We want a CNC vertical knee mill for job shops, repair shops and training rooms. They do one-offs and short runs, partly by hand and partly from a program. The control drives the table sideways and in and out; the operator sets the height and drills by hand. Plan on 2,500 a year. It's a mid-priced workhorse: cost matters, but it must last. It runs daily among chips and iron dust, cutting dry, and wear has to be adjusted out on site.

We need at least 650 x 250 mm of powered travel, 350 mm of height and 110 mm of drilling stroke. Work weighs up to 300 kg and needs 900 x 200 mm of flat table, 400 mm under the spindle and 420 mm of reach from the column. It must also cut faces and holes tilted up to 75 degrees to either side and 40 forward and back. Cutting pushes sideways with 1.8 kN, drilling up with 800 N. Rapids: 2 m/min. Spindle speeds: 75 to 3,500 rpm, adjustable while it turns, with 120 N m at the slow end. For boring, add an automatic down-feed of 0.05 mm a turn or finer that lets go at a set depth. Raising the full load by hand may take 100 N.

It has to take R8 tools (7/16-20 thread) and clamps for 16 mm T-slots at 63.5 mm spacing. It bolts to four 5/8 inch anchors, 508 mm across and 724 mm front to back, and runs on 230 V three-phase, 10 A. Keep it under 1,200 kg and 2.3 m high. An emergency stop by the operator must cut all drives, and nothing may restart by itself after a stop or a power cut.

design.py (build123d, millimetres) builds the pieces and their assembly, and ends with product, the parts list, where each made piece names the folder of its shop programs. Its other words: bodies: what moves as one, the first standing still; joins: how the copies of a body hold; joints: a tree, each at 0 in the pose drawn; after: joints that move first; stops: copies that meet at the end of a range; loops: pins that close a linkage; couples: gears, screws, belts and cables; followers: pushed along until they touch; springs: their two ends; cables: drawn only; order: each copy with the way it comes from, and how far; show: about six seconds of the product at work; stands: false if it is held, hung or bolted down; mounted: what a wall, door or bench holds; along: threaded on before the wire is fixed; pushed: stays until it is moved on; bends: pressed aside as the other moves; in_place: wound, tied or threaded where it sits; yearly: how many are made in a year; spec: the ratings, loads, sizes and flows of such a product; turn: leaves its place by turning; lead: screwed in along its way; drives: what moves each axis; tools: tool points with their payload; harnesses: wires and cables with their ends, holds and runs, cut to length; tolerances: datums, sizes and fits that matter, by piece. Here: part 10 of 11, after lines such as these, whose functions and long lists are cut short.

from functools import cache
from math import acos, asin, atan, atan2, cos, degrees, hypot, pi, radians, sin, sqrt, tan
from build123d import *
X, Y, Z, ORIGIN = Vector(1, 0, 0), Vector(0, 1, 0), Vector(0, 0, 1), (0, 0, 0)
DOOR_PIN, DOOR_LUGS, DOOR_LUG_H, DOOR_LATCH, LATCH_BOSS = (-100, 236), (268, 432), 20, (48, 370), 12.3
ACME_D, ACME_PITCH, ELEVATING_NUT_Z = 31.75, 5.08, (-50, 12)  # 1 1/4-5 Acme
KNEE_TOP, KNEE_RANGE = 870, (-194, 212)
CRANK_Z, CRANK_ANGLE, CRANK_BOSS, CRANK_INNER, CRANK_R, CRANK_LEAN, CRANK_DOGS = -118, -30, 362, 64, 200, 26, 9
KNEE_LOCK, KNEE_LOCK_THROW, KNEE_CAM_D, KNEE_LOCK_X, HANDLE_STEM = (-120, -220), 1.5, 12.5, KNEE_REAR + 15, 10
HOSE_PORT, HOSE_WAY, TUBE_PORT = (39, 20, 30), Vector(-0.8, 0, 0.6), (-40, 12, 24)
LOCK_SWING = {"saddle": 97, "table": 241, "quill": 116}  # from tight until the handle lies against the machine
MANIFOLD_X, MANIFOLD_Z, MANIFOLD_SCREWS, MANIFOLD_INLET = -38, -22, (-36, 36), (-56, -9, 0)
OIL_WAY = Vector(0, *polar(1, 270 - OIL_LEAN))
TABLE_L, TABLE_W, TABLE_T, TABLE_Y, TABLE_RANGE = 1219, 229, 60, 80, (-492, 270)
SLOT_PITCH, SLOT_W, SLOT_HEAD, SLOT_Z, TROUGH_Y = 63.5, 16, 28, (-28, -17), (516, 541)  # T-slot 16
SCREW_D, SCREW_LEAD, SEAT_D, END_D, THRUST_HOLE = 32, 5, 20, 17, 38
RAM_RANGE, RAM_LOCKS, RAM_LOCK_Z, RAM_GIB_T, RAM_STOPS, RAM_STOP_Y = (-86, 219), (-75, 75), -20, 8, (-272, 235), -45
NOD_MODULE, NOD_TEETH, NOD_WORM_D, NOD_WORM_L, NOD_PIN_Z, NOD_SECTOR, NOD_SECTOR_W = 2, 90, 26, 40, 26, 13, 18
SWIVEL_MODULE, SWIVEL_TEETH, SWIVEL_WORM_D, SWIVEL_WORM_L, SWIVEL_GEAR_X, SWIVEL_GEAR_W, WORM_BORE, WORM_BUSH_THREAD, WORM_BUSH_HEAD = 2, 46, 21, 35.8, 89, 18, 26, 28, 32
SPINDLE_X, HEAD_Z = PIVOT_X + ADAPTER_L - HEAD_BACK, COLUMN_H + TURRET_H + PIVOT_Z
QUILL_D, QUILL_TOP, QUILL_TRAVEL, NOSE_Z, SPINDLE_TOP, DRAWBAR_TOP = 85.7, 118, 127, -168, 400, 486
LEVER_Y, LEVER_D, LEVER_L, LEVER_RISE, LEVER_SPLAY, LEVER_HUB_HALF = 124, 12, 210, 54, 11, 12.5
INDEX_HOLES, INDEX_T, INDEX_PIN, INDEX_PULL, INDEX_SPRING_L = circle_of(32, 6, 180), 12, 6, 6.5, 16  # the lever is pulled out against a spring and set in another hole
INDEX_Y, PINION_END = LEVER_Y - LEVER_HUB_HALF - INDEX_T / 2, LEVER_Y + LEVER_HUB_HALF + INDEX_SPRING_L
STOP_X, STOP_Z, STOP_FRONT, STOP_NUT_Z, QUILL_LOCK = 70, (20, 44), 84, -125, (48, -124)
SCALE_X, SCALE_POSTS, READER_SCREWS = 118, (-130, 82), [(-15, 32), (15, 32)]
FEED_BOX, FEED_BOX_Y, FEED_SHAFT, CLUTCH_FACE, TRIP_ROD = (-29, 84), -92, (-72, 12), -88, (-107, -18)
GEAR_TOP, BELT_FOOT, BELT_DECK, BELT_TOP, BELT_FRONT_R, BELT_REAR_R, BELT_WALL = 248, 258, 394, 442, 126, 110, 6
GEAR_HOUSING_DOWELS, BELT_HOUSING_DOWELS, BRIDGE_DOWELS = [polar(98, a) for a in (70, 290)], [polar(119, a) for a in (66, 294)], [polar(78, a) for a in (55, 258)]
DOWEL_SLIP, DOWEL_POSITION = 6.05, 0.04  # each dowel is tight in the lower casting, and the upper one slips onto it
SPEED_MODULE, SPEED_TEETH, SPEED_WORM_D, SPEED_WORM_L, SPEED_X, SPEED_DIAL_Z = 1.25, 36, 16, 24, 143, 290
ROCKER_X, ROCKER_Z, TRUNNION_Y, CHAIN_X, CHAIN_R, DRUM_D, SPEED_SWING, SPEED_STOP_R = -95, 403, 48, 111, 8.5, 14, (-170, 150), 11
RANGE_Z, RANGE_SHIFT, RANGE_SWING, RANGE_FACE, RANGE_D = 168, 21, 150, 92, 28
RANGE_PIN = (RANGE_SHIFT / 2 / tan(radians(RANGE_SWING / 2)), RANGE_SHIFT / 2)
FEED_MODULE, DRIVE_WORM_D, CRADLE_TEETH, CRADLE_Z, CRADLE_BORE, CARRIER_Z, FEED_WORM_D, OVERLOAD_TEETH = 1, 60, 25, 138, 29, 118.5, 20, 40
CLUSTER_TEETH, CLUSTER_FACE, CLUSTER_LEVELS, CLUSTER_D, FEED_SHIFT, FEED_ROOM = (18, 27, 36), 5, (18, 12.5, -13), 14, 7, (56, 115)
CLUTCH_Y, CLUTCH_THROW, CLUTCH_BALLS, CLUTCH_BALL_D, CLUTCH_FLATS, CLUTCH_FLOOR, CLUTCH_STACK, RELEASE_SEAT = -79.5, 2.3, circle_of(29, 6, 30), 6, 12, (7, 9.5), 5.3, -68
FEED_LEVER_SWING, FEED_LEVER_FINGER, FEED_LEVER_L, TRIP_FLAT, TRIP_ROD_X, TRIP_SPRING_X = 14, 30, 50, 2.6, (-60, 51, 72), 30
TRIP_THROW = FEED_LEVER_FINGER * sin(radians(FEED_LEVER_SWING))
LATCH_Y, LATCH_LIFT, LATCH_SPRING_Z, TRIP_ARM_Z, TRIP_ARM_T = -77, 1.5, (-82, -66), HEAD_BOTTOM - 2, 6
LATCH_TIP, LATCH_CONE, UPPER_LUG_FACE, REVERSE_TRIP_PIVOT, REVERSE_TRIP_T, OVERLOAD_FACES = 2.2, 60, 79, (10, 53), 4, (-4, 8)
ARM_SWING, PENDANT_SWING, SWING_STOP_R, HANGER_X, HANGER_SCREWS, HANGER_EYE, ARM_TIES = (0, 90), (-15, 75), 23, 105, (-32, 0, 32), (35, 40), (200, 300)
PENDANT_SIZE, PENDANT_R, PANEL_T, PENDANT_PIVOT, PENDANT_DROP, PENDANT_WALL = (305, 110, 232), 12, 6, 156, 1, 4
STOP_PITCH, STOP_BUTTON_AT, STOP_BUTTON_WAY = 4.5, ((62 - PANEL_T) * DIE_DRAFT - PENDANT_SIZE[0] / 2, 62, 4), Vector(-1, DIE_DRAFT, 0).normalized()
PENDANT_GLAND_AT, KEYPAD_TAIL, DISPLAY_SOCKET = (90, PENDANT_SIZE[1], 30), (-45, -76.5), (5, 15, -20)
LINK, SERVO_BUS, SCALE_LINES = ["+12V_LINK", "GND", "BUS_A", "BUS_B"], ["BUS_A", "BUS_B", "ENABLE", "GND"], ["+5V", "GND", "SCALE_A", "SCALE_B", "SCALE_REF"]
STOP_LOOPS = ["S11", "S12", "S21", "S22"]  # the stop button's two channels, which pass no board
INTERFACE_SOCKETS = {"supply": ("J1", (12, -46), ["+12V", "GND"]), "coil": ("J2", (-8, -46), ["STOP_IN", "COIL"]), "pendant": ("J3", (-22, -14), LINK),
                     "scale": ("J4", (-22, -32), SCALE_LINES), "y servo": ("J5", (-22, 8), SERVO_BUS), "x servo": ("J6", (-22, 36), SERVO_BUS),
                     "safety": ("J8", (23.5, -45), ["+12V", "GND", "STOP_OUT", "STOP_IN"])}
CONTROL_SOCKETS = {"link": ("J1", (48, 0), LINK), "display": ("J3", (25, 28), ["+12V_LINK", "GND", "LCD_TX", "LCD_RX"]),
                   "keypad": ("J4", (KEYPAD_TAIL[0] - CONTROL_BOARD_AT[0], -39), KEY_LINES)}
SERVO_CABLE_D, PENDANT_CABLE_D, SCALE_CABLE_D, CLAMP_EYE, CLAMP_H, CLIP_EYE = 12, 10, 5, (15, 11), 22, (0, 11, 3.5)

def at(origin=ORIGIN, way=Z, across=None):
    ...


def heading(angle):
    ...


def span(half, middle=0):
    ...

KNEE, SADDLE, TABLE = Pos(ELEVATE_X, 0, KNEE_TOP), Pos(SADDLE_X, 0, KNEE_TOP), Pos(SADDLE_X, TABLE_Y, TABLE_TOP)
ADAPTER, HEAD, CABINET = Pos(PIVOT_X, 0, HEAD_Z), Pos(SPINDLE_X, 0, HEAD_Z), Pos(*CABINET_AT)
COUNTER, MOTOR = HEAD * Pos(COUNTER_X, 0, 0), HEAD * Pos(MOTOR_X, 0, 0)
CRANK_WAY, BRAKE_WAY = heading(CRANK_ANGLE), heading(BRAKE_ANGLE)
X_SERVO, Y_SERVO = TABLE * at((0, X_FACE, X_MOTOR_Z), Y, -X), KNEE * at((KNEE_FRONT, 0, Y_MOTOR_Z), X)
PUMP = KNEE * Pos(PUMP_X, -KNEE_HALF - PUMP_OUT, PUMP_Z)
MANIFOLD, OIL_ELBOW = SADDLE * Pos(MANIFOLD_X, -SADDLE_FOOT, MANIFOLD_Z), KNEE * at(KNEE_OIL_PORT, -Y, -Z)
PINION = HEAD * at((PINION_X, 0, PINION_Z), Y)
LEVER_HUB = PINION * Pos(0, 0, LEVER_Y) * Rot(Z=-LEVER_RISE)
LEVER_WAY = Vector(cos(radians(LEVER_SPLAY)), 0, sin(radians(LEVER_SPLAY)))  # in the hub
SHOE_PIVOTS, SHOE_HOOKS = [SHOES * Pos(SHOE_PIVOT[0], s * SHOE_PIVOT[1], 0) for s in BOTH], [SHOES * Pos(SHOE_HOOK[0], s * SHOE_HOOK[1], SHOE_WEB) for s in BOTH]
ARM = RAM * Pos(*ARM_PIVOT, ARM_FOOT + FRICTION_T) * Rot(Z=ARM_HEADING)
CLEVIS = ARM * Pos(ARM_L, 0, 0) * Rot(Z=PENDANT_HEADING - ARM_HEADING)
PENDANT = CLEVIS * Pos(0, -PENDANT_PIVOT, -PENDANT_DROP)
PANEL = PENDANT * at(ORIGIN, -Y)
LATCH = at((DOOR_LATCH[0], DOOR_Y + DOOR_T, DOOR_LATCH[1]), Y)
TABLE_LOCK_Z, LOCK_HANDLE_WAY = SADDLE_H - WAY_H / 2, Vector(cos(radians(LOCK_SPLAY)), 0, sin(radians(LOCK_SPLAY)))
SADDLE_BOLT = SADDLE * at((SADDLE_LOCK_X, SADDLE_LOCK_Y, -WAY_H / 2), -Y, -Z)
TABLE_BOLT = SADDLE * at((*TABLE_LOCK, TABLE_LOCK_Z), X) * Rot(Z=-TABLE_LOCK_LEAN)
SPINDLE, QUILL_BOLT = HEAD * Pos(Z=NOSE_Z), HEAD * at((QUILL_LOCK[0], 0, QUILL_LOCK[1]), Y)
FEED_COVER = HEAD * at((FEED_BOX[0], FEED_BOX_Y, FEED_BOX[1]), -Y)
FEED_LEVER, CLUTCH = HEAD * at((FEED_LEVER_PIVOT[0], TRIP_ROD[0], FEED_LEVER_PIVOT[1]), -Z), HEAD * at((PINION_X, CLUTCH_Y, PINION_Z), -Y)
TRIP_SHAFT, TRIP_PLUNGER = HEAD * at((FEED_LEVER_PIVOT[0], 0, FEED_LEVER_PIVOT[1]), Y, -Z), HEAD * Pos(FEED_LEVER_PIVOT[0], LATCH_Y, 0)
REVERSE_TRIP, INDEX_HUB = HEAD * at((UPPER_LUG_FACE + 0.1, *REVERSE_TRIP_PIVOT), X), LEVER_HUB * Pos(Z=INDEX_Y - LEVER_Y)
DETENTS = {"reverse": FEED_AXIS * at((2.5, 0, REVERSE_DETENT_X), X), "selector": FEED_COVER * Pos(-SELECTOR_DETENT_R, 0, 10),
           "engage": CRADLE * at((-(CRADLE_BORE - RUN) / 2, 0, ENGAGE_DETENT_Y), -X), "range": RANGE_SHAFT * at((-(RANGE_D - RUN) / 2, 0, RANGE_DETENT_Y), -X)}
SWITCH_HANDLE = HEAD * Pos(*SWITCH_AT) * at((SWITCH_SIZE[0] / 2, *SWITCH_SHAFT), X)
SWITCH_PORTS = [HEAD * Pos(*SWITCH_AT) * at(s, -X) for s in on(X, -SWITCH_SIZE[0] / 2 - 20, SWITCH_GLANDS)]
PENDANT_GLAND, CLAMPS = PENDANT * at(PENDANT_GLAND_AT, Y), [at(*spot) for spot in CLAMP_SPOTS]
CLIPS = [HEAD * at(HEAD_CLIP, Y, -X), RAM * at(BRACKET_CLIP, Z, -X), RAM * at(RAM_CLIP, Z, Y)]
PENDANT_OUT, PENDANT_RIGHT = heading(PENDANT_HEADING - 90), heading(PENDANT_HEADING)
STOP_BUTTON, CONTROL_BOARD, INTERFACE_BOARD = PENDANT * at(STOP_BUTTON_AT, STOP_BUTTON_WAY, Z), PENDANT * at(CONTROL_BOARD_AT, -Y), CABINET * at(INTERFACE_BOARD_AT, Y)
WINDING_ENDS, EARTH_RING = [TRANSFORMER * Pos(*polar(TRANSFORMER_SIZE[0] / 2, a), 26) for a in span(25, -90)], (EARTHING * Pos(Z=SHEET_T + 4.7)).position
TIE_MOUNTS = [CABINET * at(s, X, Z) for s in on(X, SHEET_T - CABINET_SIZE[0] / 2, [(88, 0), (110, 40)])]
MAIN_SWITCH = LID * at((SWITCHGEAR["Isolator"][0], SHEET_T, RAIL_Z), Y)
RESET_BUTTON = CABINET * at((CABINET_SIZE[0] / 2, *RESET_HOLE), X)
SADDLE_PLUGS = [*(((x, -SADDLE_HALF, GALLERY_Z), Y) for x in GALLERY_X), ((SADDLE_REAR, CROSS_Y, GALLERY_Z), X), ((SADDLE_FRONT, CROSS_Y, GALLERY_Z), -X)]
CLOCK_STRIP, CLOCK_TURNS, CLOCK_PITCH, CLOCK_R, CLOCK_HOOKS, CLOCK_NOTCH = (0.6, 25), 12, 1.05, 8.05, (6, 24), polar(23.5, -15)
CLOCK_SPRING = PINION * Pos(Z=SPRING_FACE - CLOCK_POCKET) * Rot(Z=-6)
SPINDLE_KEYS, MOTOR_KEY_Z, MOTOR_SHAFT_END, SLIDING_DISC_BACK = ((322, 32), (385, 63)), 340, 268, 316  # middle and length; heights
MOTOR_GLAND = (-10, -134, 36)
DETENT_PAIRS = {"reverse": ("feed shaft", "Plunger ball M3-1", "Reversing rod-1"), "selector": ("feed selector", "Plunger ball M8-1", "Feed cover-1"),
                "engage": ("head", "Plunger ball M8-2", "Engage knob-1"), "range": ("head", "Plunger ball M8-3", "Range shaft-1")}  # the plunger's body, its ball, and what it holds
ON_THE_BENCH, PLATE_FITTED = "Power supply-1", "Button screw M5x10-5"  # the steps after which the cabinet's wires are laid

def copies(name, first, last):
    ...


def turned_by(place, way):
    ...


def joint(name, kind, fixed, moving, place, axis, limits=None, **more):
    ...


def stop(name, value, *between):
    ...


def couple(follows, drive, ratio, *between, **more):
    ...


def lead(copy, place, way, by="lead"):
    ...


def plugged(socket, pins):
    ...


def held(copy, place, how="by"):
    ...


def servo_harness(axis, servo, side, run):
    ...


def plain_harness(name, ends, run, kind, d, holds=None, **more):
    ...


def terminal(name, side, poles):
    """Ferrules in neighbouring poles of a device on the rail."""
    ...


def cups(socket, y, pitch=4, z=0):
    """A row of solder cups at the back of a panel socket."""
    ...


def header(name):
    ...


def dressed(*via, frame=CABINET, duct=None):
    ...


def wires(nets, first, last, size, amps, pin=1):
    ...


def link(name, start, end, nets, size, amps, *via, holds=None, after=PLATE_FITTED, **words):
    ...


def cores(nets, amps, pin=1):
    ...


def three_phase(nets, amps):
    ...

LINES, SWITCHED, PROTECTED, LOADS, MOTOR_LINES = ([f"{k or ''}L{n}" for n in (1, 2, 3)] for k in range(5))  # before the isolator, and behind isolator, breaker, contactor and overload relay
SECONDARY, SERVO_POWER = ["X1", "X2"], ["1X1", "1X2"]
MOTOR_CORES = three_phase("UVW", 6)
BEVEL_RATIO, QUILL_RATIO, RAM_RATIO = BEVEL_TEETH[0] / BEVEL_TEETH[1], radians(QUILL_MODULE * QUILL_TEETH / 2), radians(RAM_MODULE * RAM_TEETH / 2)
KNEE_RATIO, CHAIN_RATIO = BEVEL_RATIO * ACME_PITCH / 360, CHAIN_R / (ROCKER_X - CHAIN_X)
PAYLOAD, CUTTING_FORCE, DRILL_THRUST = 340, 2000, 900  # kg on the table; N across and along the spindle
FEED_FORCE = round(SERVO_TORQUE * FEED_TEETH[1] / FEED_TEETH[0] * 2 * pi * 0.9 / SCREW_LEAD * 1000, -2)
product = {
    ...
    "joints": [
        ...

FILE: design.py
        joint("trip rod", "slide", "head", "trip rod", HEAD * Pos(TRIP_ROD_X[1], *TRIP_ROD), X, [-TRIP_THROW, 0]),
        joint("feed clutch", "slide", "quill lever", "feed clutch", CLUTCH, Y, [0, CLUTCH_THROW]),
        joint("feed trip", "slide", "head", "feed trip", HEAD * Pos(X=STOP_X), Z, [0, LATCH_LIFT]),
        joint("reverse trip", "hinge", "head", "reverse trip", REVERSE_TRIP, X, [-degrees(atan(LATCH_LIFT / REVERSE_TRIP_PIVOT[0])), 0]),
        *(joint(f"{name} detent", "slide", body, f"{name} detent", DETENTS[name], turned_by(DETENTS[name], Z), [0, 0.4 if name == "reverse" else 1.5]) for name, (body, *_) in DETENT_PAIRS.items()),
        joint("drum switch", "hinge", "head", "switch handle", SWITCH_HANDLE, X, span(45), holds_by=["Drum switch-1", "Switch handle-1"]),
        joint("pendant arm", "hinge", "ram", "pendant arm", ARM, Z, ARM_SWING, holds_by=["Friction washer-1", "Pendant arm-1"]),
        joint("pendant", "hinge", "pendant arm", "pendant", CLEVIS, Z, PENDANT_SWING, holds_by=["Friction washer-2", "Pendant arm-1"]),
        joint("door", "hinge", "frame", "door", Pos(*DOOR_PIN, DOOR_LUGS[0]), Z, [0, 197], lifts_off=True, after={"door latch": 90}),
        joint("door latch", "hinge", "door", "latch", LATCH, Y, holds_by=["Wave washer M12-1", "Column door-1"]),
        joint("main switch", "hinge", "frame", "main switch", MAIN_SWITCH, Y, [0, 90], holds_by=["Isolator-1", "Isolator shaft-1"]),
    ],
    "stops": [
        stop("knee", KNEE_RANGE[0], "Elevating screw-1", "Elevating nut-1"),
        stop("knee", KNEE_RANGE[1], "Stop washer-1", "Elevating nut-1"),
        stop("saddle lock", LOCK_SWING["saddle"], "Lock handle-2", "Saddle-1"),
        stop("table lock", LOCK_SWING["table"], "Lock handle-3", "Middle chip guard-1"),
        stop("quill lock", LOCK_SWING["quill"], "Quill lock handle-1", "Quill housing-1"),
        stop("x axis", TABLE_RANGE[0], "Cap screw M8x16-2", "Saddle-1"),
        stop("x axis", TABLE_RANGE[1], "Cap screw M8x16-1", "Saddle-1"),
        stop("ram", RAM_RANGE[0], "Cap screw M8x16-4", "Turret-1"),
        stop("ram", RAM_RANGE[1], "Cap screw M8x16-3", "Turret-1"),
        stop("quill", 0, "Stop knob-1", "Quill housing-1"),
        stop("quill", -QUILL_TRAVEL, "Stop knob-1", "Micrometer nut-1"),
        stop("lever index", INDEX_PULL, "Lever hub-1", "Wide washer M8-3"),
    ],
    "loops": [
        {"between": ["knee plunger", "knee lock"], "type": "slot", "at": (KNEE * Pos(KNEE_LOCK_X, *KNEE_LOCK) * Pos(Z=KNEE_LOCK_THROW)).position, "axis": X, "along": Z},
        {"between": ["speed shift", "speed plate"], "type": "slot", "at": (HEAD * Pos(0, TRUNNION_Y + 2, ROCKER_Z)).position, "axis": Y, "along": X},
        {"between": ["feed fork", "feed selector"], "type": "slot", "at": (FEED_COVER * Pos(0, -FEED_SHIFT, -9)).position, "axis": Y, "along": X},
        {"between": ["trip rod", "feed lever"], "type": "slot", "at": (FEED_LEVER * Pos(Z=-FEED_LEVER_FINGER)).position, "axis": Y, "along": Z},
        {"between": ["range sleeve", "range lever"], "type": "slot", "at": (HEAD * Pos(RANGE_PIN[0], 36, RANGE_Z + RANGE_PIN[1])).position, "axis": Y, "along": X},
    ],
    "couples": [
        couple("elevating screw", "knee crank", BEVEL_RATIO, "Bevel gear-1", "Bevel pinion-1"),
        couple("knee", "elevating screw", ACME_PITCH / 360, "Elevating nut-1", "Elevating screw-1"),
        couple("y screw", "y axis", -360 / SCREW_LEAD, "Y ball screw-1", "Y ball nut-1", unit=True),
        couple("y motor", "y screw", None, "Servo pulley-1", "Screw pulley-1", belt="Y belt-1"),
        couple("x screw", "x axis", 360 / SCREW_LEAD, "X ball screw-1", "X ball nut-1", unit=True),
        couple("x motor", "x screw", None, "Servo pulley-2", "Screw pulley-2", belt="X belt-1"),
        couple("ram", "ram pinion", RAM_RATIO, "Ram rack-1", "Ram pinion-1"),
        couple("nod", "nod worm", -1 / NOD_TEETH, "Ram adapter-1", "Nod worm-1"),
        couple("swivel", "swivel worm", 1 / SWIVEL_TEETH, "Swivel gear-1", "Swivel worm-1"),
        couple("quill", "quill lever", -QUILL_RATIO, "Quill-1", "Quill pinion-1"),
        couple("spline hub", "spindle", 1, "Spline hub-1", "Spindle-1"),
        couple("spindle pulley", "spline hub", 1, "Pulley hub-1", "Spline hub-1"),
        couple("countershaft", "spindle pulley", None, "Counter pulley-1", "Pulley hub-1", belt="Back gear belt-1"),
        couple("spindle motor", "spindle pulley", None, "Fixed motor disc-1", "Fixed spindle disc-1", belt="Vari belt-1"),
        couple("speed dial", "speed wheel", -1 / SPEED_TEETH, "Speed drum-1", "Speed worm-1"),
        couple("speed plate", "speed dial", CHAIN_RATIO, "Speed change plate-1", "Speed drum-1", cable=True),
        couple("spindle disc", "spindle pulley", 1, "Sliding spindle disc-1", "Key 12x6x63-1"),
        couple("feed drive", "spindle", 1, "Feed drive worm-1", "Spindle-1"),
        couple("drive wheel", "feed drive", 1 / CRADLE_TEETH, "Feed drive wheel-1", "Feed drive worm-1"),
        couple("cradle shaft", "drive wheel", 1, "Cradle shaft-1", "Feed drive wheel-1"),
        couple("cluster shaft", "cradle shaft", 1, "Mitre gear 16-1", "Mitre gear 16-2"),
        couple("cluster", "cluster shaft", 1, "Cluster sleeve-1", "Cluster shaft-1"),
        couple("feed spindle", "cluster", -CLUSTER_TEETH[2] / CLUSTER_TEETH[0], "Fast feed gear-1", "Large cluster gear-1"),
        couple("rear mitre", "feed spindle", 1, "Reversing mitre-1", "Mitre gear 20-1"),
        couple("front mitre", "feed spindle", -1, "Reversing mitre-2", "Mitre gear 20-1"),
        couple("overload wheel", "feed shaft", -1 / OVERLOAD_TEETH, "Overload wheel-1", "Feed worm-1"),
    ],
    "followers": [
        {"joint": "chip guard", "between": ["Lower chip guard-1", "Nut yoke-1"], "pushed": True},
        {"joint": "middle chip guard", "between": ["Middle chip guard-1", "Nut yoke-1"], "pushed": True},
        {"joint": "motor disc", "between": ["Sliding motor disc-1", "Vari belt-1"], "toward": 1},
        {"joint": "left shoe", "between": ["Left brake shoe-1", "Brake shaft-1"], "toward": 1},
        {"joint": "right shoe", "between": ["Right brake shoe-1", "Brake shaft-1"], "toward": -1},
        {"joint": "feed clutch", "between": ["Clutch plunger-1", "Trip rod-1"], "toward": -1},
        {"joint": "feed trip", "between": ["Trip plunger-1", "Trip shaft-1"], "toward": 1},
        {"joint": "reverse trip", "between": ["Reverse trip lever-1", "Dowel 4x20-3"], "pushed": True},
        *({"joint": f"{name} detent", "between": pair, "toward": -1} for name, (_, *pair) in DETENT_PAIRS.items()),
    ],
    "springs": [
        {"copy": "Clock spring-1", "from": ["head", (CLOCK_SPRING * Pos(CLOCK_HOOKS[1], 0, 8)).position], "to": ["quill lever", (CLOCK_SPRING * Pos(CLOCK_HOOKS[0], 0, 8)).position]},
        {"copy": "Index spring-1", "from": ["quill lever", (PINION * Pos(Z=PINION_END)).position], "to": ["lever hub", (LEVER_HUB * Pos(Z=LEVER_HUB_HALF)).position]},
        {"copy": "Disc spring-1", "from": ["spindle rotor", (MOTOR * Pos(Z=MOTOR_SHAFT_END)).position], "to": ["motor disc", (MOTOR * Pos(Z=SLIDING_DISC_BACK)).position]},
        {"copy": "Brake spring-1", "from": ["left shoe", (SHOE_HOOKS[0] * Pos(Z=4)).position], "to": ["right shoe", (SHOE_HOOKS[1] * Pos(Z=4)).position]},
        {"copy": "Release spring-1", "from": ["quill lever", (PINION * Pos(Z=RELEASE_SEAT)).position], "to": ["feed clutch", (CLUTCH * Pos(Z=CLUTCH_FLOOR[0])).position]},
        {"copy": "Trip spring-1", "from": ["head", (HEAD * Pos(TRIP_SPRING_X, *TRIP_ROD)).position], "to": ["trip rod", (HEAD * Pos(TRIP_ROD_X[1], *TRIP_ROD)).position]},
        {"copy": "Latch spring-1", "from": ["head", (TRIP_PLUNGER * Pos(Z=LATCH_SPRING_Z[0])).position], "to": ["feed trip", (TRIP_PLUNGER * Pos(Z=LATCH_SPRING_Z[1])).position]},
    ],
    "bends": [["Vari belt-1", "Sliding spindle disc-1"]],
    "cables": [{"d": 3, "finish": "blackened steel",  # the speed change chain
                "through": [["speed plate", (HEAD * Pos(CHAIN_X, CHAIN_R, ROCKER_Z - 5)).position, -Z], ["speed dial", (HEAD * Pos(CHAIN_X, CHAIN_R, SPEED_DIAL_Z)).position, -Z]]}],
    "drives": [
        {"joint": "x axis", "by": ["X servo case-1", "X servo shaft-1"], "rated": FEED_FORCE, "peak": 2 * FEED_FORCE, "speed": 42.5, "brake": False},
        {"joint": "y axis", "by": ["Y servo case-1", "Y servo shaft-1"], "rated": FEED_FORCE, "peak": 2 * FEED_FORCE, "speed": 42.5, "brake": False},
        # In direct drive with the belt midway on the cones: 1725 rpm
        {"joint": "spindle", "by": ["Spindle motor case-1", "Spindle motor shaft-1"], "rated": 8, "peak": 18, "speed": 10350, "brake": True},
    ],
    "tools": [{"on": "Table-1", "at": (TABLE * Pos(X=SLOT_PITCH / 2)).position, "payload_kg": PAYLOAD}, {"on": "Spindle-1", "at": SPINDLE.position, "payload_kg": 3}],
    # Supply: 230 V three-phase, 10 A, from the building to the cabinet's inlet socket; isolator, breaker and contactor follow it.
    # Spindle motor, 6 A: contactor, overload relay (its contact lies in the contactor's coil circuit), spindle cord, reversing drum switch, motor lead.
    # The drum switch's own contactor is held in by its incoming lines and closes only by its start button; the brake is fed from the motor's terminals.
    # X and Y servos: 115 V, 2.2 A each, from the contactor through transformer and fuses to the amplifier on the motor.
    # Their commands go by the RS-485 bus, in screened pairs that the plugs' shells earth; the absolute encoders keep the travel limits.
    # Pendant: 12 V, 0.7 A; its cable also carries the bus and the stop button's two loops. Quill scale: 5 V, by the scale cable.
    # Safety relay, 12 V: it watches both loops, and cuts the contactor's coil and the servos' enable. After a stop or a loss of mains
    # it closes only by the reset button, and only if the contactor's mirror contact shows that this has dropped.
    # Way oil, 3 bar: hand pump, hose to the saddle's manifold, tube to the knee's ways.
    "harnesses": [
        servo_harness("X", X_SERVO, 1, ["servo", 1460, [480, -830, 560], [400, -770, 330], [310, -650, 130], [285, -480, 100], [275, -330, 250], [210, -240, 370], "side",
                                        555, [-60, -226, 450], [-190, -200, 520], [-250, -100, 585], "back", 400, [-330, 130, 585], [-370, 230, 575], "cabinet"]),
        servo_harness("Y", Y_SERVO, -1, ["servo", 830, [600, -90, 280], [520, -130, 170], [430, -160, 140], [340, -185, 170], [250, -215, 290], [180, -223, 400], "side",
                                         565, [-60, -226, 480], [-190, -200, 550], [-250, -100, 615], "back", 400, [-330, 130, 630], [-370, 230, 630], "cabinet"]),
        plain_harness("Spindle cord", {"cabinet": plugged("spindle", 4), "switch": lead("Drum switch-1", SWITCH_PORTS[0], Z)},
                      ["switch", 2165, [265, -205, 1735], [225, -220, 1560], [150, -225, 1295], [75, -225, 1105], [0, -235, 920], [-80, -240, 810], [-220, -230, 675], [-360, -150, 550],
                       [-440, 0, 530], [-450, 170, 600], [-380, 265, 675], "cabinet"], "4x1.5 rubber cable", 11, cores=three_phase(MOTOR_LINES, 6)),
        plain_harness("Supply cord", {"cabinet": plugged("supply", 4), "building": {"by": "open", "at": [-620, 420, 7], "out": X}},
                      ["cabinet", 970, [-380, 330, 650], [-420, 400, 300], [-480, 420, 40], "building"], "4x1.5 rubber cable", 11, cores=three_phase(("L1", "L2", "L3"), 10)),
        plain_harness("Motor lead", {"switch": lead("Drum switch-1", SWITCH_PORTS[1], Z), "motor": lead("Spindle motor case-1", MOTOR * Pos(Z=BELT_DECK) * Pos(*MOTOR_GLAND), -Z)},
                      {"via": ["switch", 210, [270, -150, 1760], [228, -142, 1790], "motor"], "cover": "yellow sleeve"}, "4x1.5 cable", 9, cores=MOTOR_CORES),
        {"name": "Pendant cable", "after": "Cable plug-5",
         "ends": {"cabinet": plugged("pendant", 8), "jacket": {"by": "strip", "at": (PENDANT_GLAND * Pos(Z=-22)).position, "along": PENDANT_OUT, "body": "pendant"},
                  "board": {**header("link"), "fitted_in_place": True},
                  "stop": {**lead("Stop button-1", STOP_BUTTON * Pos(Z=-42), -Z, "ferrule"), "row": Z, "pitch": STOP_PITCH}},
         "holds": {"gland": held("Cable gland-1", PENDANT_GLAND * at((0, 0, 8), X, Z)), "arm": held("Cable hanger-1", ARM * Pos(HANGER_X, *HANGER_EYE)),
                   **{name: held("Pendant arm-1", ARM * Pos(x, *HANGER_EYE), "tie") for name, x in zip(("inner tie", "outer tie"), ARM_TIES)}},
         "runs": [["jacket", 30, "gland", 467, [480, 540, 1580], [400, 430, 1590], "outer tie", 100.5, "inner tie", 95.5, "arm", 1180, [-70, 210, 1560], [-150, 280, 1300], [-330, 330, 980], [-370, 285, 830], "cabinet"],
                  dressed("jacket", (90, 62, 30), (28, 62, 30), "board", frame=PENDANT), dressed("jacket", (90, 72, 22), (70, 62, 4), (-60, 61, 4), "stop", frame=PENDANT)],
         "cables": [{"kind": "8x0.34 screened drag chain cable in twisted pairs", "d": PENDANT_CABLE_D, "from": "cabinet", "to": "jacket", "cores": cores(LINK, 0.7) + cores(STOP_LOOPS, 0.05, 5)}],
         "wires": wires(LINK, "jacket", "board", "AWG22", 0.7) + wires(STOP_LOOPS, "jacket", "stop", "AWG22", 0.05, 5)},

        plain_harness("Scale cable", {"cabinet": plugged("scale", 6), "scale": lead("Scale reader-1", HEAD * Pos(SCALE_X + 12, 60, 30), -X)},
                      ["scale", 285, [555, 74, 1470], [510, 78, 1535], "head", 505, [300, 20, 1548], "bracket", 505, [20, -95, 1490], [-100, -98, 1440], [-185, -98, 1420], [-220, -92, 1450], [-190, -65, 1500],
                       "ram", 1030, [-180, 130, 1400], [-280, 220, 1080], [-330, 265, 890], "cabinet"],
                      "6x0.14 cable", SCALE_CABLE_D, {name: held(f"Cable clip-{k + 1}", CLIPS[k] * Pos(*CLIP_EYE)) for k, name in enumerate(("head", "bracket", "ram"))}, cores=cores(SCALE_LINES, 0.05)),
        plain_harness("Saddle oil hose", {"pump": lead("Oil pump-1", PUMP * Pos(*HOSE_PORT), HOSE_WAY, "fitting"), "manifold": lead("Oil manifold-1", MANIFOLD * Pos(*MANIFOLD_INLET), -X, "fitting")},
                      {"via": ["pump", 440, [245, -195, 680], [265, -185, 810], "manifold"], "cover": "braid"}, "oil hose", 8),
        plain_harness("Knee oil tube", {"pump": lead("Oil pump-1", PUMP * Pos(*TUBE_PORT), Z, "fitting"), "knee": lead("Oil elbow-1", OIL_ELBOW * Pos(20, 0, 9), X, "fitting")},
                      {"via": ["pump", 199, "knee"], "cover": "grey sleeve"}, "nylon hose", 4),
        # In the cabinet
        link("Inlet wires", cups("supply", 3, z=-1), terminal("Isolator", 1, (1, 3)), LINES, "1.5 mm2", 9, (-147, 62, 28), (-147, 60, 145), (-78, 58, 145), (-77, 46, 120), duct="Upright duct-1"),
        link("Breaker wires", terminal("Isolator", -1, (1, 3)), terminal("Breaker", -1, (1, 3)), SWITCHED, "1.5 mm2", 9, (-78, 46, -9), (-36, 46, -9), duct="Cross duct-1", after=ON_THE_BENCH),
        {"name": "Contactor wires", "after": ON_THE_BENCH,
         "ends": {"breaker": terminal("Breaker", 1, (1, 3)), "contactor": terminal("Contactor", 1, (1, 3)), "supply": terminal("Power supply", 1, (1, 2))},
         "runs": [dressed("breaker", (-36, 46, 141), (6, 46, 141), (3, 46, 122), "contactor", duct="Cross duct-2"),
                  dressed("contactor", (5, 58, 126), (6, 60, 145), (65, 60, 145), (63, 52, 128), "supply", duct="Cross duct-2")],
         "wires": wires(PROTECTED, "breaker", "contactor", "1.5 mm2", 9) + wires(PROTECTED[:2], "contactor", "supply", "1.5 mm2", 0.3)},
        {"name": "Load wires", "after": ON_THE_BENCH,
         "ends": {"contactor": terminal("Contactor", -1, (1, 3)), "overload": terminal("Overload relay", -1, (1, 3)), "primary": lead("Transformer-1", WINDING_ENDS[0], -Y)},
         "runs": [dressed("contactor", (5, 50, 8), (6, 62, -8), (104, 62, -8), (103, 50, 8), "overload", duct="Cross duct-1"), dressed("contactor", (-8, 42, 4), "primary")],
         "wires": wires(LOADS, "contactor", "overload", "1.5 mm2", 6) + wires(LOADS[1:], "contactor", "primary", "1.5 mm2", 2.3, 2)},
        {"name": "Spindle wires", "after": PLATE_FITTED,
         "ends": {"overload": terminal("Overload relay", 1, (1, 3)), "socket": cups("spindle", 3, z=-1)},
         "holds": {"corner": {"at": CABINET.position + (-105, 32, 142), "along": X}},
         "runs": [dressed("overload", (103, 44, 124), (104, 32, 142), "corner", duct="Cross duct-2"),
                  {**dressed("corner", (-150, 32, 142), (-151, 32, 22), (-151, 62, -2), (-147, 62, -28), "socket", duct="Upright duct-1"), "cover": "sleeve"}],
         "wires": wires(MOTOR_LINES, "overload", "socket", "1.5 mm2", 6)},
        link("Secondary leads", lead("Transformer-1", WINDING_ENDS[1], -Y), terminal("Fuse block", -1, (1, 2)), SECONDARY, "1.5 mm2", 4.4, (47, 42, 4), after=ON_THE_BENCH),
        {"name": "Servo supply wires", "after": PLATE_FITTED,
         "ends": {"fuses": terminal("Fuse block", 1, (1, 2)), "y": cups("y servo", 0), "x": cups("x servo", 0)},
         "holds": {"branch": {"at": CABINET.position + (-105, 42, 150), "along": X}},
         "runs": [dressed("fuses", (48, 44, 128), (48, 42, 150), "branch", duct="Cross duct-2"), dressed("branch", (-139, 46, 148), (-140, 46, -60), (-143, 56, -84), "y", duct="Upright duct-1"),
                  dressed("branch", (-145, 42, 152), (-144, 42, -40), (-139, 42, -110), (-143, 56, -140), "x", duct="Upright duct-1")],
         "wires": wires(SERVO_POWER, "fuses", "y", "0.75 mm2", 2.2) + wires(SERVO_POWER, "fuses", "x", "0.75 mm2", 2.2)},
        link("Supply earth", cups("supply", 0, z=6), terminal("Earth block", 1, (1,)), ["PE"], "1.5 mm2", 0, (-162, 55, 28), (-147, 54, 28), (-150, 52, 139), (-120, 52, 139), (-121, 46, 115), duct="Upright duct-1"),
        *(link(f"{name.capitalize()} earth", terminal("Earth block", -1, (k + 1,)), cups(name, 0, z=6), ["PE"], "1.5 mm2", 0, *via, duct=duct) for k, (name, duct, via) in enumerate((
            ("spindle", None, [(-120, 53, 10), (-120, 53, -8), (-148, 53, -10), (-148, 54, -28), (-162, 55, -27)]),
            ("y servo", "Upright duct-1", [(-119, 38, 10), (-120, 37, -8), (-150, 37, -10), (-150, 38, -60), (-149, 50, -84), (-162, 55, -83)]),
            ("x servo", "Upright duct-1", [(-107, 36, 10), (-106, 32, -8), (-145, 32, -12), (-147, 34, -115), (-149, 50, -140), (-162, 55, -139)])))),
        link("Cabinet earth", terminal("Earth block", 1, (4,)), {**lead("Earth stud-1", Pos(EARTH_RING), Z, "ring M5"), "row": -X}, ["PE"], "1.5 mm2", 0,
             (-106, 46, 118), (-106, 67, 128), (-106, 68, 150), (171, 68, 150), (176, 75, 112), (178, 128, 105), duct="Cross duct-2"),
        link("Control supply wires", terminal("Power supply", -1, (1, 2)), header("supply"), INTERFACE_SOCKETS["supply"][2], "AWG22", 1.2,
             (63, 48, 4), (62, 52, -19), (-78, 52, -19), (-79, 52, -52), duct="Cross duct-1", after=ON_THE_BENCH),
        {"name": "Coil wires", "after": ON_THE_BENCH,
         "ends": {"contactor": terminal("Contactor", -1, (4, 5)), "overload": terminal("Overload relay", -1, (4, 5)), "board": header("coil")},
         "holds": {"branch": {"at": CABINET.position + (-5, 57, -19), "along": X}},
         "runs": [dressed("contactor", (20, 52, 4), (20, 57, -17), "branch", duct="Cross duct-1"), dressed("overload", (119, 52, 6), (118, 56, -20), "branch", duct="Cross duct-1"),
                  dressed("branch", (-92, 57, -19), (-93, 56, -32), (-99, 52, -52), "board", duct="Cross duct-1")],
         "wires": [["STOP_IN", "board.1", "overload.1", "AWG22 violet", 0.35], ["NO_TRIP", "overload.2", "contactor.1", "AWG22 violet", 0.35], ["COIL", "contactor.2", "board.2", "AWG22 blue", 0.35]]},
        link("Safety relay wires", terminal("Safety relay", -1, (2, 5)), header("safety"), INTERFACE_SOCKETS["safety"][2], "AWG22", 0.4,
             (146, 48, 4), (146, 63, -19), (-64, 63, -19), (-64, 60, -32), (-67, 54, -53), duct="Cross duct-1", after=ON_THE_BENCH),
        link("Stop loop wires", cups("pendant", 6, 2.5), terminal("Safety relay", 1, (1, 4)), STOP_LOOPS, "AWG22", 0.05,
             (-140, 68, 84), (-140, 68, 140), (132, 68, 140), (133, 54, 129), duct="Cross duct-2"),
        {"name": "Reset wires", "after": PLATE_FITTED,
         "ends": {"relay": terminal("Safety relay", 1, (5, 6)), "contactor": terminal("Contactor", 1, (4, 5)), "button": lead("Reset button-1", RESET_BUTTON * Pos(Z=-22), -Z)},
         "holds": {"branch": {"at": CABINET.position + (135, 53, 151), "along": X}},
         "runs": [dressed("contactor", (21, 48, 124), (20, 53, 151), "branch", duct="Cross duct-2"), dressed("branch", (146, 52, 146), (147, 48, 129), "relay", duct="Cross duct-2"),
                  dressed("branch", (166, 53, 155), (166, 90, 160), (142, 110, 155), (142, 110, 140), "button")],
         "wires": [["S33", "relay.1", "contactor.1", "AWG22 white", 0.05], ["MIRROR", "contactor.2", "button.1", "AWG22 white", 0.05], ["S34", "button.2", "relay.2", "AWG22 white", 0.05]]},
        link("X signal wires", cups("x servo", 6, 2), header("x servo"), SERVO_BUS, "AWG24", 0.05, (-127, 66, -140), (-113, 62, -134)),
        link("Y signal wires", cups("y servo", 6, 2), header("y servo"), SERVO_BUS, "AWG24", 0.05, (-127, 66, -84), (-113, 62, -106)),
        link("Pendant wires", cups("pendant", 0, 2.5), header("pendant"), LINK, "AWG22", 0.7, (-162, 61, 84), (-163, 88, 80), (-176.5, 88, 40), "tie", (-176.5, 88, -40), (-165, 68, -70), (-127, 68, -70), (-113, 62, -84),
             holds={"tie": held("Tie mount-1", TIE_MOUNTS[0] * Pos(Z=7), "tie")}),
        link("Scale wires", cups("scale", 0, 2.5), header("scale"), SCALE_LINES, "AWG24", 0.05, (-162, 61, 140), (-163, 110, 136), (-177, 110, 80), "tie", (-177, 110, 0), (-163, 95, -56), (-163, 60, -56), (-127, 60, -56),
             (-113, 56, -66), holds={"tie": held("Tie mount-2", TIE_MOUNTS[1] * Pos(Z=6.5), "tie")}),
        # In the pendant
        link("Display wires", {**lead("Display-1", PANEL * Pos(Z=-PANEL_T) * Pos(DISPLAY_SOCKET), -Z, "JST XH 4"), "row": PENDANT_RIGHT}, header("display"), CONTROL_SOCKETS["display"][2], "AWG24", 0.5,
             (5, 45, 15), (5, 50, -20), (5, 70, -20), (5, 72, 58), after="Cable plug-5", frame=PENDANT),
        {"name": "Keypad tail", "after": "Cable plug-5",
         "ends": {"keypad": {**lead("Keypad foil-1", PANEL * Pos(*KEYPAD_TAIL), -Z), "row": PENDANT_RIGHT}, "board": header("keypad")},
         "runs": [dressed("keypad", (-45, 20, -76.5), (-45, 40, -30), (-45, 70, -85), (-45, 95, -70), "board", frame=PENDANT)],
         "cables": [{"kind": "FFC 12-way 1.0 pitch", "from": "keypad", "to": "board", "amps": 0.01}]},
    ],
    "tolerances": {name: {"features": [{"at": [x, y, z], "position": DOWEL_POSITION} for x, y in dowels]} for name, z, dowels in (
        ("Gear housing", GEAR_TOP - 4, GEAR_HOUSING_DOWELS), ("Belt housing base", BELT_FOOT - 4, GEAR_HOUSING_DOWELS + BELT_HOUSING_DOWELS + BRIDGE_DOWELS),
        ("Belt housing", BELT_FOOT + 4, BELT_HOUSING_DOWELS), ("Brake bearing cap", BELT_FOOT + 4, BRIDGE_DOWELS))},
    "mounted": ["Column-1"],
    "stands": False,
    "order": [
        {"put": ["Column-1"]},
        {"put": ["Name plate-1"], "from": -Y, "travel": 30},
        {"put": [*copies("Grooved stud", 1, 4)], "from": -Y, "travel": 20},
        {"put": [*copies("Dowel 8x40", 1, 2)], "from": Z, "travel": 30},
        {"put": ["Spider-1"], "path": [Z * -800, Y * 460]},
        {"put": ["Column door-1"], "path": [Z * 24, Y * 120]},
        {"put": ["Latch knob-1"], "from": Y, "travel": 30},
        {"put": ["Wave washer M12-1"], "path": [Y * -210, Z * 900]},
        {"put": ["Latch cam-1"], "path": [Y * -210, Z * 900]},
        {"put": ["Button screw M5x10-1"], "path": [Y * -210, Z * 900]},
        {"put": ["Pedestal-1"], "from": Z, "travel": 40},
        {"put": [*copies("Cap screw M10x40", 1, 2)], "from": Z, "travel": 55},
        {"group": "elevating screw", "steps": [
            {"put": ["Elevating screw-1"]},
            {"put": ["Elevating nut-1"], "from": -Z, "travel": 290},
            {"put": ["Stop washer-1"], "from": -Z, "travel": 20},
            {"put": ["Cap screw M8x20-1"], "from": -Z, "travel": 35},
        ]},
        {"put": ["@elevating screw"], "from": Z, "travel": 300},
        {"put": [*copies("Cap screw M6x20", 1, 3)], "from": Z, "travel": 35},
        {"group": "knee", "steps": [
            {"put": ["Knee-1"]},
            {"put": ["Set screw M6x5-1"], "from": Y, "travel": 20},
            {"put": ["Bearing 6306 inner ring-1", "Bearing 6306 outer ring-1"], "from": -Z, "travel": 300},
            {"put": ["Thrust retainer-1"], "from": -Z, "travel": 300},
            {"put": [*copies("Cap screw M6x20", 4, 6)], "from": -Z, "travel": 300},
            {"put": ["Bearing 6004 inner ring-1", "Bearing 6004 outer ring-1"], "path": [CRANK_WAY * -24, Z * 160]},
        ]},
        {"put": ["@knee"], "from": Z, "travel": 680},
        {"group": "knee gib", "steps": [
            {"put": ["Knee gib-1"]},
            {"put": ["Gib screw-1"], "from": Y, "travel": 30},
        ]},
        {"put": ["@knee gib"], "from": Z, "travel": 700},
        {"put": [*copies("Knee felt", 1, 2)], "from": Z, "travel": 260},
        {"put": [*copies("Knee wiper plate", 1, 2)], "from": Z, "travel": 260},
        {"put": [*copies("Button screw M5x16", 1, 4)], "from": Z, "travel": 31},
        {"put": ["Key 6x6x16-1"], "path": [heading(CRANK_ANGLE + 5) * 8, Z * 180]},
        {"put": ["Bevel gear-1"], "from": Z, "travel": 180},
        {"put": ["Wide washer M12-1"], "from": Z, "travel": 160},
        {"put": ["Thin nut M12-1"], "from": Z, "travel": 160},
        {"put": ["Bevel pinion-1"], "from": Z, "travel": 170},
        {"group": "crank shaft", "steps": [
            {"put": ["Crank shaft-1"]},
            {"put": ["Key 5x5x20-1"], "from": -Z, "travel": 12},
        ]},
        {"put": ["@crank shaft"], "from": CRANK_WAY, "travel": 350},
        {"put": ["Set screw M6x6-1"], "from": Z, "travel": 140},
        {"put": ["Bearing 6204 inner ring-1", "Bearing 6204 outer ring-1"], "from": CRANK_WAY, "travel": 140},
        {"put": ["Crank bearing cap-1"], "from": CRANK_WAY, "travel": 130},
        {"put": [*copies("Cap screw M5x16", 1, 3)], "from": CRANK_WAY, "travel": 31},
        {"put": ["Crank spacer-1"], "from": CRANK_WAY, "travel": 130},
        {"put": ["Key 5x5x20-7"], "from": -Z, "travel": 12},
        {"put": ["Dial holder-1"], "from": CRANK_WAY, "travel": 125},
        {"put": ["Dial-1"], "from": CRANK_WAY, "travel": 120},
        {"put": ["Dial nut-1"], "from": CRANK_WAY, "travel": 100},
        {"put": ["Key 5x5x20-2"], "from": -Z, "travel": 12},
        {"put": ["Crank clutch-1"], "from": CRANK_WAY, "travel": 80},
        {"put": ["Set screw M6x8-2"], "from": -Z, "travel": 20},
        {"put": ["Knee crank-1"], "from": CRANK_WAY, "travel": 60},
        {"put": ["Wide washer M8-1"], "from": CRANK_WAY, "travel": 20},
        {"put": ["Button screw M8x16-1"], "from": CRANK_WAY, "travel": 31},
        {"put": ["Crank handle-1"], "from": CRANK_WAY, "travel": 30},
        {"put": ["Knee lock plunger-1"], "from": -Y, "travel": 80},
        {"put": ["Core plug-1"], "from": -Y, "travel": 20},
        {"put": ["Knee lock shaft-1"], "from": X, "travel": 540},
        {"put": ["Set screw M6x8-1"], "from": -Y, "travel": 23},
        {"put": ["Knee lock hub-1"], "from": X, "travel": 50},
        {"put": ["Lock handle-1"], "from": Y, "travel": 25},
        {"put": ["Lower chip guard-1"], "from": Z, "travel": 20},
        {"put": ["Middle chip guard-1"], "from": Z, "travel": 20},
        {"put": ["Upper chip guard-1"], "from": Z, "travel": 20},
        {"group": "saddle", "steps": [
            {"put": ["Saddle-1"]},
            *({"put": [f"Set screw M6x5-{k + 2}"], "from": -way, "travel": 20} for k, (_, way) in enumerate(SADDLE_PLUGS)),
            {"put": ["Saddle felt-2"], "from": -X, "travel": 20},
            {"put": ["Saddle wiper plate-2"], "from": -X, "travel": 20},
            {"put": [*copies("Button screw M5x16", 9, 12)], "from": -X, "travel": 31},
        ]},
        {"put": ["@saddle"], "from": X, "travel": 520},
        {"group": "saddle gib", "steps": [
            {"put": ["Saddle gib-1"]},
            {"put": ["Gib screw-2"], "from": -Y, "travel": 30},
        ]},
        {"put": ["@saddle gib"], "from": X, "travel": 520},
        {"group": "nut yoke", "steps": [
            {"put": ["Nut yoke-1"]},
            {"put": ["Set screw M6x5-9"], "from": -Z, "travel": 20},
        ]},
        {"put": ["@nut yoke"], "from": Z, "travel": 180},
        {"put": [*copies("Cap screw M8x20", 2, 5)], "from": Z, "travel": 80},
        {"put": ["Y ball screw-1", "Y ball nut-1"], "from": X, "travel": 520},
        {"put": [*copies("Cap screw M8x25", 1, 6)], "from": X, "travel": 400},
        {"put": ["X ball screw-1", "X ball nut-1"], "from": -Y, "travel": 1100},
        {"put": [*copies("Cap screw M8x25", 7, 12)], "from": -Y, "travel": 400},
        {"put": ["Table-1"], "from": Y, "travel": 1270},
        {"group": "table gib", "steps": [
            {"put": ["Table gib-1"]},
            {"put": ["Gib screw-3"], "from": X, "travel": 30},
        ]},
        {"put": ["@table gib"], "from": -Y, "travel": 800},
        {"put": [*copies("Cap screw M8x16", 1, 2)], "from": -Z, "travel": 31},
        {"put": ["Saddle felt-1"], "from": X, "travel": 230},
        {"put": ["Saddle wiper plate-1"], "from": X, "travel": 230},
        {"put": [*copies("Button screw M5x16", 5, 8)], "from": X, "travel": 31},
        {"put": ["Saddle lock plunger-1"], "from": -Y, "travel": 120},
        {"group": "saddle lock", "steps": [
            {"put": ["Lock bolt-1"]},
            {"put": ["Lock handle-2"], "from": turned_by(SADDLE_BOLT, LOCK_HANDLE_WAY), "travel": 25},
        ]},
        {"put": ["@saddle lock"], "from": -Y, "travel": 80},
        {"put": ["Table lock plunger-1"], "from": X, "travel": 120},
        {"group": "table lock", "steps": [
            {"put": ["Lock bolt-2"]},
            {"put": ["Lock handle-3"], "from": turned_by(TABLE_BOLT, LOCK_HANDLE_WAY), "travel": 25},
        ]},
        {"put": ["@table lock"], "from": X, "travel": 80},
        {"put": ["Y drive housing-1"], "from": X, "travel": 190},
        {"put": [*copies("Cap screw M8x25", 13, 16)], "from": X, "travel": 80},
        {"put": ["Bearing 7204 inner ring-1", "Bearing 7204 outer ring-1"], "from": X, "travel": 175},
        {"put": ["Bearing 7204 inner ring-2", "Bearing 7204 outer ring-2"], "from": X, "travel": 165},
        {"put": ["Bearing retainer-1"], "from": X, "travel": 150},
        {"put": [*copies("Cap screw M5x16", 4, 6)], "from": X, "travel": 80},
        {"put": ["Locknut KM4-1"], "from": X, "travel": 150},
        {"put": ["Key 5x5x20-3"], "path": [Y * 8, X * 80]},
        {"group": "y screw pulley", "steps": [
            {"put": ["Screw pulley-1"]},
            {"put": ["Screw pulley flange-1"], "from": X, "travel": 30},
        ]},
        {"put": ["@y screw pulley"], "from": X, "travel": 140},
        {"group": "y servo", "steps": [
            {"put": ["Y servo case-1", "Y servo shaft-1"]},
            {"group": "y servo pulley", "steps": [
                {"put": ["Servo pulley-1"]},
                {"put": ["Servo pulley flange-1"], "from": X, "travel": 20},
            ]},
            {"put": ["@y servo pulley"], "from": X, "travel": 60},
            {"put": ["Set screw M5x6-1"], "from": Y, "travel": 21},
        ]},
        {"put": ["@y servo"], "from": -X, "travel": 60},
        {"put": [*copies("Washer M6", 1, 4)], "from": X, "travel": 80},
        {"put": [*copies("Cap screw M6x20", 7, 10)], "from": X, "travel": 80},
        {"put": ["Y belt-1"], "in_place": "wound"},
        {"put": ["Y belt cover-1"], "from": X, "travel": 110},
        {"put": [*copies("Button screw M4x12", 1, 6)], "from": X, "travel": 27},
        {"put": ["Dial holder-2"], "from": X, "travel": 125},
        {"put": ["Dial-2"], "from": X, "travel": 120},
        {"put": ["Dial nut-2"], "from": X, "travel": 100},
        {"put": ["Key 5x5x20-4"], "from": Y, "travel": 12},
        {"put": ["Handwheel-1"], "from": X, "travel": 60},
        {"put": ["Washer M12-1"], "from": X, "travel": 30},
        {"put": ["Nut M12-1"], "from": X, "travel": 30},
        {"put": ["Wheel handle hinge-1", "Wheel handle-1"], "from": X, "travel": 30},
        {"put": ["X drive housing-1"], "from": -Y, "travel": 120},
        {"put": [*copies("Cap screw M8x30", 1, 4)], "from": -Y, "travel": 120},
        {"put": ["Bearing 7204 inner ring-3", "Bearing 7204 outer ring-3"], "from": -Y, "travel": 175},
        {"put": ["Bearing 7204 inner ring-4", "Bearing 7204 outer ring-4"], "from": -Y, "travel": 165},
        {"put": ["Bearing retainer-2"], "from": -Y, "travel": 150},
        {"put": [*copies("Cap screw M5x16", 7, 9)], "from": -Y, "travel": 80},
        {"put": ["Locknut KM4-2"], "from": -Y, "travel": 150},
        {"put": ["Key 5x5x20-5"], "path": [X * 8, -Y * 80]},
        {"group": "x screw pulley", "steps": [
            {"put": ["Screw pulley-2"]},
            {"put": ["Screw pulley flange-2"], "from": -Y, "travel": 30},
        ]},
        {"put": ["@x screw pulley"], "from": -Y, "travel": 140},
        {"put": ["Washer M12-2"], "from": -Y, "travel": 30},
        {"put": ["Nut M12-2"], "from": -Y, "travel": 30},
        {"group": "x servo", "steps": [
            {"put": ["X servo case-1", "X servo shaft-1"]},
            {"group": "x servo pulley", "steps": [
                {"put": ["Servo pulley-2"]},
                {"put": ["Servo pulley flange-2"], "from": Y, "travel": 20},
            ]},
            {"put": ["@x servo pulley"], "from": Y, "travel": 60},
            {"put": ["Set screw M5x6-2"], "from": -X, "travel": 21},
            {"put": ["X motor plate-1"], "from": Y, "travel": 80},
            {"put": [*copies("Washer M6", 5, 8)], "from": Y, "travel": 20},
            {"put": [*copies("Cap screw M6x20", 11, 14)], "from": Y, "travel": 35},
        ]},
        {"put": ["@x servo"], "from": -Y, "travel": 70},
        {"put": ["X belt-1"], "in_place": "wound"},
        {"put": [*copies("Cap screw M5x16", 10, 11), *copies("Cap screw M5x16", 14, 16)], "from": -Y, "travel": 260},
        {"put": ["Cap screw M5x16-12"], "path": [Y * -30, Z * 200]},
        {"put": ["Cap screw M5x16-13", "Cap screw M5x16-17"], "path": [Y * -30, Z * -100]},
        {"put": ["X belt cover-1"], "from": Y, "travel": 20},
        {"put": [*copies("Button screw M4x12", 13, 16)], "from": Y, "travel": 27},
        {"put": ["Table end bracket-1"], "from": Y, "travel": 130},
        {"put": [*copies("Cap screw M8x30", 5, 8)], "from": Y, "travel": 45},
        {"put": ["Bearing 6204 inner ring-2", "Bearing 6204 outer ring-2"], "from": Y, "travel": 120},
        {"put": ["Dial holder-3"], "from": Y, "travel": 125},
        {"put": ["Dial-3"], "from": Y, "travel": 120},
        {"put": ["Dial nut-3"], "from": Y, "travel": 100},
        {"put": ["Key 5x5x20-6"], "from": X, "travel": 12},
        {"put": ["Handwheel-2"], "from": Y, "travel": 60},
        {"put": ["Washer M12-3"], "from": Y, "travel": 30},
        {"put": ["Nut M12-3"], "from": Y, "travel": 30},
        {"put": ["Wheel handle hinge-2", "Wheel handle-2"], "from": Y, "travel": 30},
        {"group": "oil pump", "steps": [
            {"put": ["Oil pump-1", "Oil pump plunger-1"]},
            {"put": ["Oil tank-1"], "from": -Z, "travel": 120},
            {"put": [*copies("Cap screw M4x16", 1, 4)], "from": Z, "travel": 45},
        ]},
        {"put": ["@oil pump"], "from": -Y, "travel": 40},
        {"put": [*copies("Cap screw M6x20", 15, 16)], "from": -Y, "travel": 100},
        {"put": ["Oil elbow-1"], "from": -Y, "travel": 20},
        {"group": "oil manifold", "steps": [
            {"put": ["Oil manifold-1"]},
            {"put": [*copies("Oil tube", 1, 5)], "from": OIL_WAY, "travel": 20},
        ]},
        {"put": ["@oil manifold"], "path": [Z * -16, Y * -130]},
        {"put": [*copies("Cap screw M5x30", 1, 2)], "from": -Y, "travel": 110},
        {"put": ["Turret-1"], "from": Z, "travel": 40},
        {"put": [*copies("Cap screw M12x160", 1, 4)], "from": Z, "travel": 190},
        {"group": "ram", "steps": [
            {"put": ["Ram-1"]},
            {"put": ["Ram rack-1"], "from": -Z, "travel": 30},
            {"put": [*copies("Cap screw M6x16", 1, 2)], "from": -Z, "travel": 31},
        ]},
        {"put": ["@ram"], "from": X, "travel": 520},
        {"put": ["Ram gib-1"], "from": X, "travel": 560},
        {"put": [*copies("Set screw M12x45", 1, 2)], "from": -Y, "travel": 60},
        {"put": [*copies("Ram clamp", 1, 2)], "from": Y, "travel": 70},
        {"put": [*copies("Hex bolt M12x40", 1, 2)], "from": Y, "travel": 55},
        {"put": [*copies("Cap screw M8x16", 3, 4)], "from": -Z, "travel": 31},
        {"put": ["Ram pinion-1"], "from": Y, "travel": 180},
        {"put": ["Set screw M6x12-1"], "from": Z, "travel": 27},
        {"put": ["Lock handle-4"], "from": -Z, "travel": 25},
        {"put": ["Nod worm-1"], "from": X, "travel": 220},
        {"put": [*copies("Thrust washer", 1, 2)], "from": X, "travel": 220},
        {"put": ["Nod worm shaft-1"], "from": Z, "travel": 140},
        {"put": ["Dowel 4x20-1"], "from": X, "travel": 220},
        {"put": ["Ram adapter-1"], "from": X, "travel": 200},
        {"put": ["Pivot pin-1"], "from": -Y, "travel": 200},
        {"put": [*copies("Washer M12", 4, 6)], "from": Y, "travel": 30},
        {"put": [*copies("Hex bolt M12x170", 1, 3)], "from": Y, "travel": 185},
        {"put": ["T bolt-1"], "turn": {"at": [0, 0, HEAD_Z], "axis": X, "angle": -129}, "path": [[40, 0, 0]]},
        {"put": ["T bolt-2"], "turn": {"at": [0, 0, HEAD_Z], "axis": X, "angle": 129}, "path": [[40, 0, 0]]},
        {"put": ["T bolt-3"], "turn": {"at": [0, 0, HEAD_Z], "axis": X, "angle": 51}, "path": [[40, 0, 0]]},
        {"put": ["T bolt-4"], "turn": {"at": [0, 0, HEAD_Z], "axis": X, "angle": -51}, "path": [[40, 0, 0]]},
        {"group": "lower head", "steps": [
            {"put": ["Quill housing-1"]},
            {"put": [*copies("Dowel 8x30", 1, 2)], "from": -X, "travel": 30},
            {"put": ["Swivel gear-1"], "from": -X, "travel": 20},
            {"put": [*copies("Cap screw M6x20", 17, 19)], "from": -X, "travel": 35},
            {"put": ["Tapped lock sleeve-1"], "from": Y, "travel": 110},
            {"put": ["Plain lock sleeve-1"], "from": Y, "travel": 60},
            {"group": "quill", "steps": [
                {"put": ["Quill-1"]},
                {"group": "spindle", "steps": [
                    {"put": ["Spindle-1"]},
                    {"put": ["Set screw M4x6-1"], "from": X, "travel": 21},
                    {"put": ["Bearing 7207 inner ring-1", "Bearing 7207 outer ring-1"], "from": Z, "travel": 540},
                    {"put": ["Inner spacer-1"], "from": Z, "travel": 530},
                    {"put": ["Outer spacer-1"], "from": Z, "travel": 530},
                    {"put": ["Bearing 7207 inner ring-2", "Bearing 7207 outer ring-2"], "from": Z, "travel": 490},
                    {"put": ["Tab washer MB7-1"], "from": Z, "travel": 470},
                    {"put": ["Locknut KM7-1"], "from": Z, "travel": 470},
                ]},
                {"put": ["@spindle"], "from": -Z, "travel": 560},
                {"put": ["Nosepiece-1"], "from": -Z, "travel": 60},
                {"put": ["Bearing 6206 inner ring-1", "Bearing 6206 outer ring-1"], "from": Z, "travel": 300},
                {"put": ["Dirt shield-1"], "from": Z, "travel": 300},
                {"put": ["Oil strainer-1"], "from": Z, "travel": 300},
                {"put": ["Set screw M4x4-1"], "from": -X, "travel": 15},
            ]},
            {"put": ["@quill"], "from": -Z, "travel": 560},
            {"put": ["Stop knob-1"], "from": X, "travel": 70},
            {"put": ["Cap screw M6x25-1"], "from": X, "travel": 70},
            {"put": ["Micrometer lock nut-1"], "from": X, "travel": 50},
            {"put": ["Micrometer nut-1"], "from": X, "travel": 50},
            {"put": ["Micrometer screw-1"], "from": -Z, "travel": 220},
            {"put": ["Washer M8-1"], "from": Z, "travel": 10},
            {"put": ["Lock nut M8-1"], "from": Z, "travel": 10},
            {"put": ["Dowel 4x20-3"], "from": X, "travel": 40},
            {"put": ["Reverse trip lever-1"], "from": X, "travel": 30},
            {"put": ["Grooved stud 4x16-1"], "from": X, "travel": 30},
            {"put": ["Quill lock bolt-1"], "from": Y, "travel": 100},
            {"put": ["Quill lock handle-1"], "from": -Z, "travel": 25},
            {"put": ["Quill pinion-1"], "from": Y, "travel": 200},
            {"put": ["Clock spring-1"], "from": Y, "travel": 60},
            {"put": ["Spring cover-1"], "from": Y, "travel": 45},
            {"put": [*copies("Button screw M4x10", 1, 2)], "from": Y, "travel": 25},
            {"put": ["Index hub-1"], "from": Y, "travel": 60},
            {"put": ["Dowel 5x40-1"], "from": turned_by(LEVER_HUB, Y), "travel": 60},
            {"group": "lever hub", "steps": [
                {"put": ["Lever hub-1"]},
                {"put": ["Dowel 6x16-1"], "from": -Y, "travel": 20},
            ]},
            {"put": ["@lever hub"], "from": Y, "travel": 50},
            {"put": ["Index spring-1"], "from": Y, "travel": 20},
            {"put": ["Wide washer M8-3"], "from": Y, "travel": 20},
            {"put": ["Button screw M8x16-3"], "from": Y, "travel": 31},
            {"put": ["Quill lever-1"], "from": turned_by(LEVER_HUB, LEVER_WAY), "travel": 30},
            {"put": ["Ball knob 25-1"], "from": turned_by(LEVER_HUB, LEVER_WAY), "travel": 25},
            {"group": "feed drive", "steps": [
                {"put": ["Worm carrier-1"]},
                {"put": ["Bearing 6908 inner ring-1", "Bearing 6908 outer ring-1"], "from": -Z, "travel": 20},
                {"put": ["Feed drive worm-1"], "from": Z, "travel": 20},
                {"put": ["Retaining ring 40-2"], "from": -Z, "travel": 10},
            ]},
            {"put": ["@feed drive"], "from": Z, "travel": 300},
            {"group": "cluster", "steps": [
                {"put": ["Cluster sleeve-1"]},
                {"put": ["Middle cluster gear-1"], "from": -Z, "travel": 40},
                {"put": ["Feed fork-1"], "from": -Z, "travel": 30},
                {"put": ["Large cluster gear-1"], "from": -Z, "travel": 20},
            ]},
            {"put": ["@cluster"], "from": -Y, "travel": 80},
            {"put": ["Dowel 6x60-1"], "from": Z, "travel": 130},
